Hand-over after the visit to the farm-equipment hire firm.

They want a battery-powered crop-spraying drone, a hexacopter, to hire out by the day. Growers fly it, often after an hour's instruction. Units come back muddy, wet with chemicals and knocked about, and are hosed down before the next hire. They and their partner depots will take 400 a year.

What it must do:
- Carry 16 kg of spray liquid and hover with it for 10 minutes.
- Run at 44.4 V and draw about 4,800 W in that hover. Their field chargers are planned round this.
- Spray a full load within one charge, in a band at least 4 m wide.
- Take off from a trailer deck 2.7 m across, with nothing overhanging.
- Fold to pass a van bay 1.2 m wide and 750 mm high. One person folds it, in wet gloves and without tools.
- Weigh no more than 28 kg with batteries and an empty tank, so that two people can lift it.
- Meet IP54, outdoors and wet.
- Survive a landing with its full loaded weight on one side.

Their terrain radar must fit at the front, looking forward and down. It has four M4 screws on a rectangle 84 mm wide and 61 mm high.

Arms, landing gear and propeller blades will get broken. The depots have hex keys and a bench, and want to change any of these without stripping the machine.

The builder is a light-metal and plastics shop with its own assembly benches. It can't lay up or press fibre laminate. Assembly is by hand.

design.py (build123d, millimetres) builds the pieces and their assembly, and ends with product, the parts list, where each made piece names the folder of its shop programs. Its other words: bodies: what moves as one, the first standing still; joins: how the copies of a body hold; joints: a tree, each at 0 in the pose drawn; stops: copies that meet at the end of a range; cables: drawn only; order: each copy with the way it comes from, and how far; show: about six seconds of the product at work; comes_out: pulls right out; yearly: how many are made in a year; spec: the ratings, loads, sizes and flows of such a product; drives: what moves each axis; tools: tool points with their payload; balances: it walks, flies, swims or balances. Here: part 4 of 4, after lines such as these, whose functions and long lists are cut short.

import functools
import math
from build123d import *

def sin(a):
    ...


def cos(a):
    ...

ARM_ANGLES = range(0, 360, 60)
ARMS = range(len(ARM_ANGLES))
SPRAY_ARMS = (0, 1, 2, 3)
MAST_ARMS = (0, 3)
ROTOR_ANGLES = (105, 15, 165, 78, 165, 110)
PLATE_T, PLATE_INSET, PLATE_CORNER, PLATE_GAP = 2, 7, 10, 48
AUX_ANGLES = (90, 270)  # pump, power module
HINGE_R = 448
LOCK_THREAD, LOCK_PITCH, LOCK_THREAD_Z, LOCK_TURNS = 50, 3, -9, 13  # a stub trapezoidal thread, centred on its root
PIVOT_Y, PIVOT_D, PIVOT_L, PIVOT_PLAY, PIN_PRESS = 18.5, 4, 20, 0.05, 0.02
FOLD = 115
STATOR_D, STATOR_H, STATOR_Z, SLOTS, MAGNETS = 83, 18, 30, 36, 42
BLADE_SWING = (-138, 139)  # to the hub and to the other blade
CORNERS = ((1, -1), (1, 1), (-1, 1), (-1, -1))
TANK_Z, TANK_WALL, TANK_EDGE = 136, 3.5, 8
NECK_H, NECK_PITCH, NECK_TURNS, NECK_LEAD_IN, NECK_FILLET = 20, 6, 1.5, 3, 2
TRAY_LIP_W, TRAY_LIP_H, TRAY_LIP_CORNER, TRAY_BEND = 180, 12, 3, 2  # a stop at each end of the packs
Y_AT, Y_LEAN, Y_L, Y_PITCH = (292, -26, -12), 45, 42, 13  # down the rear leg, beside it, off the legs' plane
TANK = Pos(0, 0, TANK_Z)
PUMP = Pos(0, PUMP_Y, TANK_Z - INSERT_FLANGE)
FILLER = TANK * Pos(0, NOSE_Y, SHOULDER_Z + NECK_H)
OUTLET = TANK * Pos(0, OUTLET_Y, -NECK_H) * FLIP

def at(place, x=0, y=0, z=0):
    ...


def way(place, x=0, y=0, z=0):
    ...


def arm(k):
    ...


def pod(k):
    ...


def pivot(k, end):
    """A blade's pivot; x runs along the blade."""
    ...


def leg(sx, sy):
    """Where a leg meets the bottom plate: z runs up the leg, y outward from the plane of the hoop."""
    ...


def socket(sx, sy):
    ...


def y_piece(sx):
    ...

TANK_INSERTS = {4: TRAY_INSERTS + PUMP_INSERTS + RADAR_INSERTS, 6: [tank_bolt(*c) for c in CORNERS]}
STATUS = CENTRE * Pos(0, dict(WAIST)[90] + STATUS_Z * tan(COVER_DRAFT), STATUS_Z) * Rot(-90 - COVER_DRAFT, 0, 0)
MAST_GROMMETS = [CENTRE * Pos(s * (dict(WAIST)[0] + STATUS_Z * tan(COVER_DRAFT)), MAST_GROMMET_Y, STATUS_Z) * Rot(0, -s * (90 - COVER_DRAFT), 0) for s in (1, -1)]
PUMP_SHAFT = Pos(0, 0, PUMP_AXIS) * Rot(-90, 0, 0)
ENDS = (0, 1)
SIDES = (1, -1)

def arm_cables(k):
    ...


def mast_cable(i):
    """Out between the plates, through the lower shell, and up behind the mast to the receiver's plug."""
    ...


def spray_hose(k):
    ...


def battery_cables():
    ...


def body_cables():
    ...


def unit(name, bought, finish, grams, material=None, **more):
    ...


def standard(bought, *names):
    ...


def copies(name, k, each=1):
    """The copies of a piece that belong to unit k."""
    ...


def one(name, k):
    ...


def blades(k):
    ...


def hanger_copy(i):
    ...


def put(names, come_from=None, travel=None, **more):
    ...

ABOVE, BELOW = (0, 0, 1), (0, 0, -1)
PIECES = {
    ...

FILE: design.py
    **unit("Blade washer", "nylon washer 12.4 x 20 x 1.5", "white plastic", 0.3, "PA6"), "Bearing outer ring": {"bought": "BEARING 6901"}, "Bearing inner ring": {"bought": "BEARING 6901"},
    **standard("STANDOFF M3x8", "Board standoff"), **standard("ISO4762 M3x20", "Foot screw, thread lock"),
    **standard("ISO4762 M3x6", "Board screw, thread lock"), **standard("ISO4762 M3x10", "Post screw, thread lock", "Hub screw, thread lock"), **standard("ISO4762 M3x16", "Mount screw, thread lock"), **standard("ISO4762 M3x25", "Nozzle screw"),
    **standard("ISO10511 M3", "Nozzle lock nut"), **standard("ISO2338 3x16", "Rod pin"), **standard("ISO4762 M4x60", "Socket screw, thread lock"), **standard("ISO7089 M4", "Tray washer"),
    **standard("ISO4762 M4x8", "Pod locating screw, thread lock", "Locating screw, thread lock"), **standard("ISO4762 M4x12", "Saddle screw, thread lock", "Motor screw, thread lock", "Tray screw, thread lock", "Hanger screw, thread lock", "Pump screw, thread lock"),
    **standard("ISO4762 M4x14", "Clamp screw, thread lock"), **standard("ISO4762 M4x30", "Leg bolt, thread lock"), **standard("ISO4762 M4x35", "Cap screw, thread lock"),
    **standard("ISO4762 M5x30", "Blade bolt, thread lock"), **standard("ISO4762 M6x16", "Tank bolt, thread lock"),
    **standard("ISO7380 M3x6", "Shell screw, nylon patch"), **standard("ISO4762 M3x40", "Canopy screw, nylon patch"), **standard("ISO7380 M3x14", "Lamp screw, nylon patch"), **standard("ISO7380 M4x6", "Fork screw, thread lock"), **standard("ISO7380 M5x10", "Retaining screw, thread lock"),
}


def arm_bodies(k):
    n = k + 1
    fixed = [one(p, k) for p in ("Outer arm", "Hinge tongue", "Motor pod", "Pod clamp", "Speed controller", "Lamp board", "Lamp lens", "Motor base", "Phase grommet", "Phase plug", "Stator", "Bearing spacer", "Circlip")]
    fixed += [one("Pod locating screw, thread lock", k)] + copies("Arm rivet", k, 2)
    fixed += copies("Clamp screw, thread lock", k, 4) + copies("Motor screw, thread lock", k, 4) + copies("Lamp screw, nylon patch", k, 2) + copies("Bearing outer ring", k, 2)
    if k in SPRAY_ARMS:
        fixed += [one(p, k) for p in ("Rod mount", "Rod joint", "Drop rod", "Nozzle body", "Nozzle cap", "Nozzle tip", "Tip strainer", "Nozzle screw", "Nozzle lock nut", "Hose coupler")]
        fixed += copies("Rod tie", k, 2) + copies("Rod pin", k, 2) + copies("Mount screw, thread lock", k, 2) + copies("Arm tie", k, 2)[1:]
    turning = [one(p, k) for p in ("Motor bell", "Magnet ring", "Motor shaft", "Wave washer", "Retaining washer", "Retaining screw, thread lock", "Propeller hub", "Hub strap")]
    turning += copies("Bearing inner ring", k, 2) + copies("Hub screw, thread lock", k, 4) + copies("Blade bush", k, 2) + copies("Blade washer", k, 4) + copies("Blade spring", k, 2) + copies("Blade bolt, thread lock", k, 2)
    return {f"arm {n}": fixed, f"sleeve {n}": [one("Lock sleeve", k)], f"rotor {n}": turning, f"blade {n}a": blades(k)[:1], f"blade {n}b": blades(k)[1:]}


def across(k):
    """The turn of a rotor that sets its hub square to the arm, with blade a on the side that the arm folds to."""
    return (ARM_ANGLES[k] + 90 - ROTOR_ANGLES[k]) % 360


def stowed(k):
    n = k + 1
    return {f"rotor {n}": across(k), f"blade {n}a": 85, f"blade {n}b": -85}


# Locked, the sleeve holds the arm. Unlocked, the arm stays where it is put, by the friction of its disc spring.
def arm_joints(k):
    n, following = k + 1, (k + 1) % len(ARMS)
    return [{"name": f"fold {n}", "type": "hinge", "on": "frame", "moves": f"arm {n}", "at": at(arm(k), HINGE_R, PIVOT_Y), "axis": ABOVE, "range": [0, FOLD], "holds_by": [one("Hinge spring", k), one("Hinge tongue", k)],
             "after": {f"sleeve {n}": 360 * LOCK_TURNS, **stowed(k), f"rotor {following + 1}": across(following)}},
            {"name": f"sleeve {n}", "type": "screw", "on": f"arm {n}", "moves": f"sleeve {n}", "at": at(arm(k), HINGE_R), "axis": way(arm(k), 1), "pitch": LOCK_PITCH,
             "range": [0, 360 * LOCK_TURNS], "comes_out": True},
            {"name": f"rotor {n}", "type": "hinge", "on": f"arm {n}", "moves": f"rotor {n}", "at": at(pod(k), 0, 0, STATOR_Z), "axis": ABOVE},
            *[{"name": f"blade {n}{letter}", "type": "hinge", "on": f"rotor {n}", "moves": f"blade {n}{letter}", "at": at(pivot(k, e)), "axis": ABOVE,
               "range": [-a for a in BLADE_SWING[::-1]] if k % 2 else list(BLADE_SWING), "holds_by": [copies("Blade washer", k, 4)[e], blades(k)[e]]} for e, letter in zip(ENDS, "ab")]]


def arm_stops(k):
    fold = [{"joint": f"fold {k + 1}", "at": angle, "between": [one("Hinge tongue", k), one("Hinge fork", k)]} for angle in (0, FOLD)]
    return fold + [{"joint": f"sleeve {k + 1}", "at": 0, "between": [one("Lock sleeve", k), one("Hinge tongue", k)]}]


def arm_joins(k):
    pairs = [("Arm grommet", "Inner arm", "press"),
             ("Arm plug", "Arm socket", "press"), ("Hinge fork", "Inner arm", "glue"), ("Hinge pin", "Hinge fork", "press"), ("Hinge tongue", "Outer arm", "glue"),
             ("Pod clamp", "Outer arm", "clamp"), ("Speed controller", "Motor pod", "glue"), ("Stator", "Motor base", "glue"), ("Circlip", "Motor base", "snap"),
             ("Phase grommet", "Motor base", "snap"), ("Phase plug", "Phase grommet", "press"), ("Phase plug", "Speed controller", "press"),
             ("Motor shaft", "Motor bell", "press"), ("Magnet ring", "Motor bell", "glue")]
    if k in SPRAY_ARMS:
        pairs += [("Rod joint", "Rod mount", "press"), ("Drop rod", "Rod joint", "press"), ("Nozzle cap", "Nozzle body", "press"), ("Tip strainer", "Nozzle cap", "press")]
    joins = [[one(a, k), one(b, k), how] for a, b, how in pairs] + [[one("Arm socket", k), "Distribution board-1", "solder"], [one("Arm bung", k), one("Inner arm", k), "press"]]
    joins += [[ring, one("Motor base", k), "press"] for ring in copies("Bearing outer ring", k, 2)] + [[ring, one("Motor shaft", k), "glue"] for ring in copies("Bearing inner ring", k, 2)]
    joins += [[rivet, one("Hinge tongue", k), "stake"] for rivet in copies("Arm rivet", k, 2)]
    if k in SPRAY_ARMS:
        joins += [[tie, one(tube_name, k), "tie"] for tie, tube_name in zip(copies("Arm tie", k, 2), ("Inner arm", "Outer arm"))]
        joins += [[tie, one("Rod joint", k), "tie"] for tie in copies("Rod tie", k, 2)] + [[pin, one("Rod joint", k), "press"] for pin in copies("Rod pin", k, 2)]
    return joins


# Moulded in: the tank's wall holds each insert by its groove and its hexagon
INSERT_COPIES = [c for d, places in TANK_INSERTS.items() for c in copies(f"Insert M{d}", 0, len(places))]
SEAM_SEALS = copies("Side seam seal", 0, 4) + copies("End seam seal", 0, 2)
HOSE_ENDS = {"Suction hose-1": ("Outlet elbow-1", "Flow meter-1"), "Feed hose-1": ("Flow meter-1", "Pump case-1"), "Pressure hose-1": ("Pump case-1", "Tee-1"),
             "Right branch hose-1": ("Tee-1", "Y fitting-1"), "Left branch hose-1": ("Tee-1", "Y fitting-2")}

JOINS = [
    *[join for k in ARMS for join in arm_joins(k)],
    *[[c, "Bottom plate-1", "press"] for c in copies("Board standoff", 0, 4)],
    *[join for i in ENDS for join in ([one("Auxiliary socket", i), "Distribution board-1", "solder"], [one("Auxiliary plug", i), one("Auxiliary socket", i), "press"],
                                      [one("Mast", i), one("Mast foot", i), "glue"], [one("Mast head", i), one("Mast", i), "glue"], [one("Satellite receiver", i), one("Mast head", i), "glue"],
                                      [one("Mast plug", i), one("Satellite receiver", i), "press"], [one("Mast tie", i), one("Mast", i), "tie"], [one("Mast grommet", i), "Lower shell-1", "snap"],
                                      [one("Pack plug", i), one("Battery pack", i), "snap"], [one("Leg tie", i), one("Landing hoop", i), "tie"],
                                      [one("Plug tie", i), "Landing hoop-1", "tie"], [one("Plug tie", i), "Main socket-1", "tie"])],
    *[[strap_copy, pack_copy, "tie"] for strap_copy in copies("Battery strap", 0, 2) for pack_copy in copies("Battery pack", 0, 2)],
    *[[c, "Lid plate-1", "glue"] for c in ("Flight controller-1", "Power module-1", "Radio receiver-1", *copies("Canopy spacer", 0, 4))],
    *[[c, "Lower shell-1", "glue"] for c in SEAM_SEALS], ["Belly gasket-1", "Bottom plate-1", "glue"],
    ["Main grommet-1", "Bottom plate-1", "snap"], ["Pump plug-1", "Pump socket-1", "press"], ["Main plug-1", "Main socket-1", "snap"],
    ["Status light-1", "Lower shell-1", "snap"], ["Supply grommet-1", "Top plate-1", "snap"], ["Pack spacer-1", "Battery pack-1", "glue"],
    *[[hanger_copy(i), one("Landing hoop", i // 2), "clamp"] for i in range(4)],
    *[[one("Mast foot", i), one("Inner arm", k), "clamp"] for i, k in enumerate(MAST_ARMS)],
    ["Vent-1", "Filler cap-1", "snap"], ["Filler seal-1", "Filler cap-1", "press"], ["Strainer-1", "Tank-1", "rests"],
    ["Outlet seal-1", "Outlet cap-1", "press"], ["Suction strainer-1", "Outlet cap-1", "press"],
    *[[hose_copy, end, "press"] for hose_copy, ends in HOSE_ENDS.items() for end in ends],
]


def arm_order(k):
    n, out = k + 1, way(arm(k), 1)
    bearing = lambda i: [copies("Bearing outer ring", k, 2)[i], copies("Bearing inner ring", k, 2)[i]]
    mast_foot = [put(one("Mast foot", MAST_ARMS.index(k)), -out, 90)] if k in MAST_ARMS else []
    return [
        {"group": f"bell {n}", "steps": [put(one("Motor bell", k)), put(one("Motor shaft", k), ABOVE, 45), put(one("Magnet ring", k), BELOW, 40), put(one("Wave washer", k), BELOW, 35)]},
        {"group": f"motor {n}", "steps": [put(one("Motor base", k)), put(bearing(1), BELOW, 35), put(one("Bearing spacer", k), BELOW, 30), put(bearing(0), BELOW, 15), put(one("Circlip", k), BELOW, 10),
                                          put(one("Phase grommet", k), BELOW, 12), put([one("Stator", k), one("Phase plug", k)], ABOVE, 30), put(f"@bell {n}", ABOVE, 40), put(one("Retaining washer", k), BELOW, 10), put(one("Retaining screw, thread lock", k), BELOW, 20)]},
        {"group": f"drive {n}", "steps": [put(one("Motor pod", k)), put(one("Speed controller", k), ABOVE, 40), put(one("Lamp board", k), BELOW, 15), put(one("Lamp lens", k), BELOW, 15),
                                          put(copies("Lamp screw, nylon patch", k, 2), BELOW, 20), put(f"@motor {n}", ABOVE, 20), put(copies("Motor screw, thread lock", k, 4), BELOW, 45)]},
        {"group": f"outer arm {n}", "steps": [put(one("Hinge tongue", k)), put(one("Outer arm", k), out, 50), *[put(c, way(arm(k), 0, s), 15) for c, s in zip(copies("Arm rivet", k, 2), SIDES)]]},
        {"group": f"whole arm {n}", "steps": [put(one("Hinge fork", k)), put(one("Lock O-ring", k), in_place="opened"), put(one("Inner arm", k), -out, 50),
                                              *[put(c, way(arm(k), 0, s), 15) for c, s in zip(copies("Fork screw, thread lock", k, 2), SIDES)],
                                              put(one("Hinge spring", k), out, 20), put(f"@outer arm {n}", out, 20), put(one("Hinge pin", k), BELOW, 35),
                                              put(one("Lock sleeve", k), path=[out * 15, out * 330], lead=LOCK_PITCH, at=at(arm(k), HINGE_R)), *mast_foot, put(one("Arm grommet", k), -out, 100),
                                              put(f"@drive {n}", out, 50), put(one("Pod locating screw, thread lock", k), BELOW, 15),
                                              put(one("Pod clamp", k), ABOVE, 60), put(copies("Clamp screw, thread lock", k, 4), ABOVE, 25), put(one("Arm bung", k), -out, 15)]},
        put(f"@whole arm {n}", ABOVE, 300), put(one("Arm plug", k), out, 10)]


def rod_order(k):
    return [put(one("Rod mount", k), BELOW, 20), put(copies("Mount screw, thread lock", k, 2), BELOW, 25), put(one("Rod joint", k), BELOW, 30), put(one("Drop rod", k), BELOW, 35),
            put(copies("Rod pin", k, 2), way(arm(k), 0, 1), 20),
            put(one("Nozzle body", k), BELOW, 25), put(one("Nozzle screw", k), way(arm(k), 0, 1), 30), put(one("Nozzle lock nut", k), way(arm(k), 0, -1), 10),
            {"group": f"nozzle cap {k + 1}", "steps": [put(one("Nozzle cap", k)), put(one("Nozzle tip", k), ABOVE, 35), put(one("Tip strainer", k), ABOVE, 15)]}, put(f"@nozzle cap {k + 1}", BELOW, 25),
            put(one("Hose coupler", k), BELOW, 30), put(copies("Arm tie", k, 2) + copies("Rod tie", k, 2), in_place="tied")]


def propeller_order(k):
    n, washers = k + 1, copies("Blade washer", k, 4)
    return [{"group": f"propeller {n}", "steps": [put(one("Propeller hub", k)), put(copies("Blade bush", k, 2), ABOVE, 20), put(copies("Blade spring", k, 2), ABOVE, 20),
                                                  put(washers[:2], ABOVE, 20), put(blades(k), ABOVE, 30),
                                                  put(washers[2:], ABOVE, 15), put(one("Hub strap", k), ABOVE, 15), put(copies("Blade bolt, thread lock", k, 2), ABOVE, 30)]},
            put(f"@propeller {n}", ABOVE, 20), put(copies("Hub screw, thread lock", k, 4), ABOVE, 40)]


def gear_order(side):
    steps = [put(one("Landing hoop", side))]
    for i in (2 * side, 2 * side + 1):
        c = CORNERS[i]
        steps += [put(hanger_copy(i), way(leg(*c), 0, 0, 1), 160), put(one("Leg socket", i), way(leg(*c), 0, 0, 1), 45), put(one("Leg bolt, thread lock", i), way(socket(*c), 0, 1), 35),
                  put(copies("Hanger screw, thread lock", i, 2), way(leg(*c), 0, 1), 20)]
    return [{"group": f"landing gear {side + 1}", "steps": steps}, put(f"@landing gear {side + 1}", BELOW, 30), put(copies("Socket screw, thread lock", side, 8), ABOVE, 65)]


TANK_ORDER = [
    {"group": "filler", "steps": [put("Filler cap-1"), put("Vent-1", ABOVE, 15), put("Filler seal-1", BELOW, 20)]},
    {"group": "outlet", "steps": [put("Outlet cap-1"), put("Outlet seal-1", ABOVE, 25), put("Suction strainer-1", ABOVE, 25)]},
    {"group": "tank", "steps": [
        put(["Tank-1", *INSERT_COPIES]),
        put("Battery tray-1", ABOVE, 40), put(copies("Tray washer", 0, 4), ABOVE, 10), put(copies("Tray screw, thread lock", 0, 4), ABOVE, 20),
        put(["Pump case-1", "Pump rotor-1"], BELOW, 90), put(copies("Pump screw, thread lock", 0, 4), BELOW, 60),
        put("Pressure hose-1", (0, 1, 0), 20), put("Tee-1", (-sin(30), cos(30), 0), 20),  # the hose's end is bent aside for the tee, clear of the outlet's neck
        put("@outlet", BELOW, 45, lead=NECK_PITCH, at=at(OUTLET)), put("Outlet elbow-1", BELOW, 15)]},
    put("@tank", BELOW, 420), *[put(one("Tank bolt, thread lock", i), way(place, 0, 0, 1), 25) for i, place in enumerate(TANK_INSERTS[6])],
    put("Suction hose-1", in_place="threaded"), put("Flow meter-1", (0, -1, 0), 16), put("Feed hose-1", in_place="threaded"),
    put(["Right branch hose-1", "Left branch hose-1"], in_place="threaded"), *[put(one("Y fitting", i), way(y_piece(sx), 0, 0, 1), 16) for i, sx in enumerate(SIDES)],
    put(copies("Leg tie", 0, 2), in_place="tied"), put("Strainer-1", ABOVE, 60), put("@filler", ABOVE, 25, lead=NECK_PITCH, at=at(FILLER))]

ORDER = [
    put("Bottom plate-1"), put(copies("Board standoff", 0, 4), BELOW, 15),
    put(copies("Arm saddle", 0, 6), ABOVE, 30), put(copies("Saddle screw, thread lock", 0, 24), BELOW, 15),
    put(copies("Spacer post", 0, 8), ABOVE, 30), put(copies("Shell standoff", 0, 8), BELOW, 15),
    {"group": "board", "steps": [put("Distribution board-1"), put(copies("Arm socket", 0, 6) + copies("Auxiliary socket", 0, 2), ABOVE, 15)]},
    put("@board", ABOVE, 50), put(copies("Board screw, thread lock", 0, 4), ABOVE, 50), *[put(one("Auxiliary plug", i), (0, sin(a), 0), 10) for i, a in enumerate(AUX_ANGLES)],
    put(["Main grommet-1", "Belly gasket-1"], BELOW, 15), put("Pump socket-1", ABOVE, 20), put("Socket nut-1", BELOW, 20),
    put("Lower shell-1", BELOW, 50), put(copies("Shell washer", 0, 8), BELOW, 10), put(copies("Shell screw, nylon patch", 0, 8), BELOW, 15), put("Status light-1", way(STATUS, 0, 0, 1), 20),
    *[put(one("Mast grommet", i), way(place, 0, 0, -1), 10) for i, place in enumerate(MAST_GROMMETS)],
    *[step for k in ARMS for step in arm_order(k)],
    put(copies("Arm cap", 0, 6), ABOVE, 30), put(copies("Leg block", 0, 4), ABOVE, 55), put("Top plate-1", ABOVE, 30), put("Supply grommet-1", ABOVE, 10), put(copies("Locating screw, thread lock", 0, 6), ABOVE, 15),
    put(copies("Cap screw, thread lock", 0, 24), ABOVE, 40), put(copies("Post screw, thread lock", 0, 4), ABOVE, 15),
    *[step for side in ENDS for step in gear_order(side)],
    *TANK_ORDER, put("Pump plug-1", BELOW, 10), *[step for k in SPRAY_ARMS for step in rod_order(k)],
    put("Lid plate-1", ABOVE, 20), put(copies("Canopy spacer", 0, 4), ABOVE, 15), put(["Flight controller-1", "Power module-1", "Radio receiver-1"], ABOVE, 35),
    put(SEAM_SEALS, ABOVE, 15), put("Canopy-1", ABOVE, 70), put(copies("Canopy washer", 0, 4), ABOVE, 10), put(copies("Canopy screw, nylon patch", 0, 4), ABOVE, 45),
    put(copies("Mast", 0, 2), ABOVE, 45), put(copies("Foot screw, thread lock", 0, 2), ABOVE, 25),
    put(copies("Mast head", 0, 2), ABOVE, 15), put(copies("Satellite receiver", 0, 2), ABOVE, 15), put(copies("Mast plug", 0, 2), BELOW, 15), put(copies("Mast tie", 0, 2), in_place="tied"),
    put(["Main socket-1", "Main plug-1"], way(leg(1, 1), 0, 1), 30), put(copies("Plug tie", 0, 2), in_place="tied"),
    *[step for k in ARMS for step in propeller_order(k)],
    {"group": "battery", "steps": [put("Battery pack-1"), put("Pack spacer-1", (-1, 0, 0), 10), put("Battery pack-2", (-1, 0, 0), 10)]},
    put("@battery", path=[(0, 0, TRAY_LIP_H - PLATE_T + 1), (0, 290, 0)]), put(copies("Battery strap", 0, 2), in_place="wound"), put(copies("Pack plug", 0, 2), (0, 1, 0), 20),
]

SPIN = {f"rotor {k + 1}": (-1) ** k * 3600 + across(k) for k in ARMS}
BLADES_IN = {joint: angle for k in ARMS for joint, angle in stowed(k).items() if joint.startswith("blade")}
UNLOCK = {f"sleeve {k + 1}": 360 * LOCK_TURNS for k in ARMS}

product = {
    "name": "Agricultural spraying hexacopter drone",
    "yearly": 400,
    "balances": True,
    "pieces": PIECES,
    "bodies": {"frame": ["Bottom plate-1"], **{name: members for k in ARMS for name, members in arm_bodies(k).items()},
               "pump shaft": ["Pump rotor-1"], "filler cap": ["Filler cap-1", "Filler seal-1", "Vent-1"]},
    "joins": JOINS,
    "joints": [*[joint for k in ARMS for joint in arm_joints(k)],
               {"name": "pump", "type": "hinge", "on": "frame", "moves": "pump shaft", "at": at(PUMP * PUMP_SHAFT), "axis": (0, 1, 0)},
               {"name": "filler cap", "type": "screw", "on": "frame", "moves": "filler cap", "at": at(FILLER), "axis": ABOVE, "pitch": NECK_PITCH,
                "range": [0, 360 * NECK_TURNS], "comes_out": True}],
    "stops": [stop for k in ARMS for stop in arm_stops(k)],
    "drives": [*[{"joint": f"rotor {k + 1}", "by": [one("Stator", k), one("Magnet ring", k)], "rated": 3, "peak": 5.5, "speed": 25200} for k in ARMS],
               {"joint": "pump", "by": ["Pump case-1", "Pump rotor-1"], "rated": 0.15, "peak": 0.3, "speed": 21000}],
    "tools": [{"on": "Tank-1", "at": at(TANK, 0, 0, TANK_WALL), "payload_kg": 16}],
    # Rails:
    #   44.4 V (50.4 full) from two 6S 22 Ah packs in series, through the anti-spark plug (the isolator) and 4 AWG leads to the distribution board:
    #     110 A in hover with a full tank, 50 A empty, 350 A for seconds at full thrust. Plugs, leads and board bear that peak; the slow 250 A links pass it for over a minute, and open before these overheat.
    #     Each motor: its 80 A speed controller, on an XT60 socket and two 12 AWG leads in the arm (18 A in hover, 58 A for seconds on full packs); a three-pole plug to the stator.
    #     Pump: its own driver, on the rear XT30 socket behind a 5 A fuse (1.4 A), through the 8-pole plug under the body, which also carries its signal and the flow meter's.
    #     Power module: on the front XT30 socket behind a 3 A fuse (0.3 A).
    #   5 V 3 A from the power module: flight controller, and through it radio receiver, two satellite receivers, flow meter and status light.
    #   12 V 0.1 A from each speed controller: the lamp board of its pod.
    # Signals from the flight controller: a pulse lead to each speed controller and to the pump; serial leads from the receivers; pulses from the flow meter.
    # The rotors have no brake or encoder. A guarded switch on the handset stops all six, as does the loss of its signal on the ground; pulling the main plug isolates the aircraft.
    "cables": [*[c for k in ARMS for c in arm_cables(k)], *[mast_cable(i) for i in ENDS], *battery_cables(), *body_cables(), *[spray_hose(k) for k in SPRAY_ARMS]],
    "order": ORDER,
    "show": [{"light": True, "seconds": 0.3}, {"move": {**SPIN, "pump": 3600}, "seconds": 3, "steady": True}, {"move": {**BLADES_IN, **UNLOCK}, "seconds": 1.2},
             {"move": {f"fold {k + 1}": FOLD for k in ARMS}, "seconds": 1.8}],
    "spec": {"grams": 21900,
             "volts": 44.4, "watts": 4800, "run_hours": 0.17, "ip": 54, "use": "outdoor, wet", "rpm": 3000,
             "loads": [{"on": "Propeller hub-1", "newtons": 160, "way": ABOVE}],  # full thrust of one rotor
             "flows": [{"of": "water", "bar": 5, "in": at(OUTLET, 0, 0, -10), "out": at(y_piece(sx), Y_PITCH / 2, 0, Y_L / 2 - 2), "bore": 4} for sx in SIDES]},
}
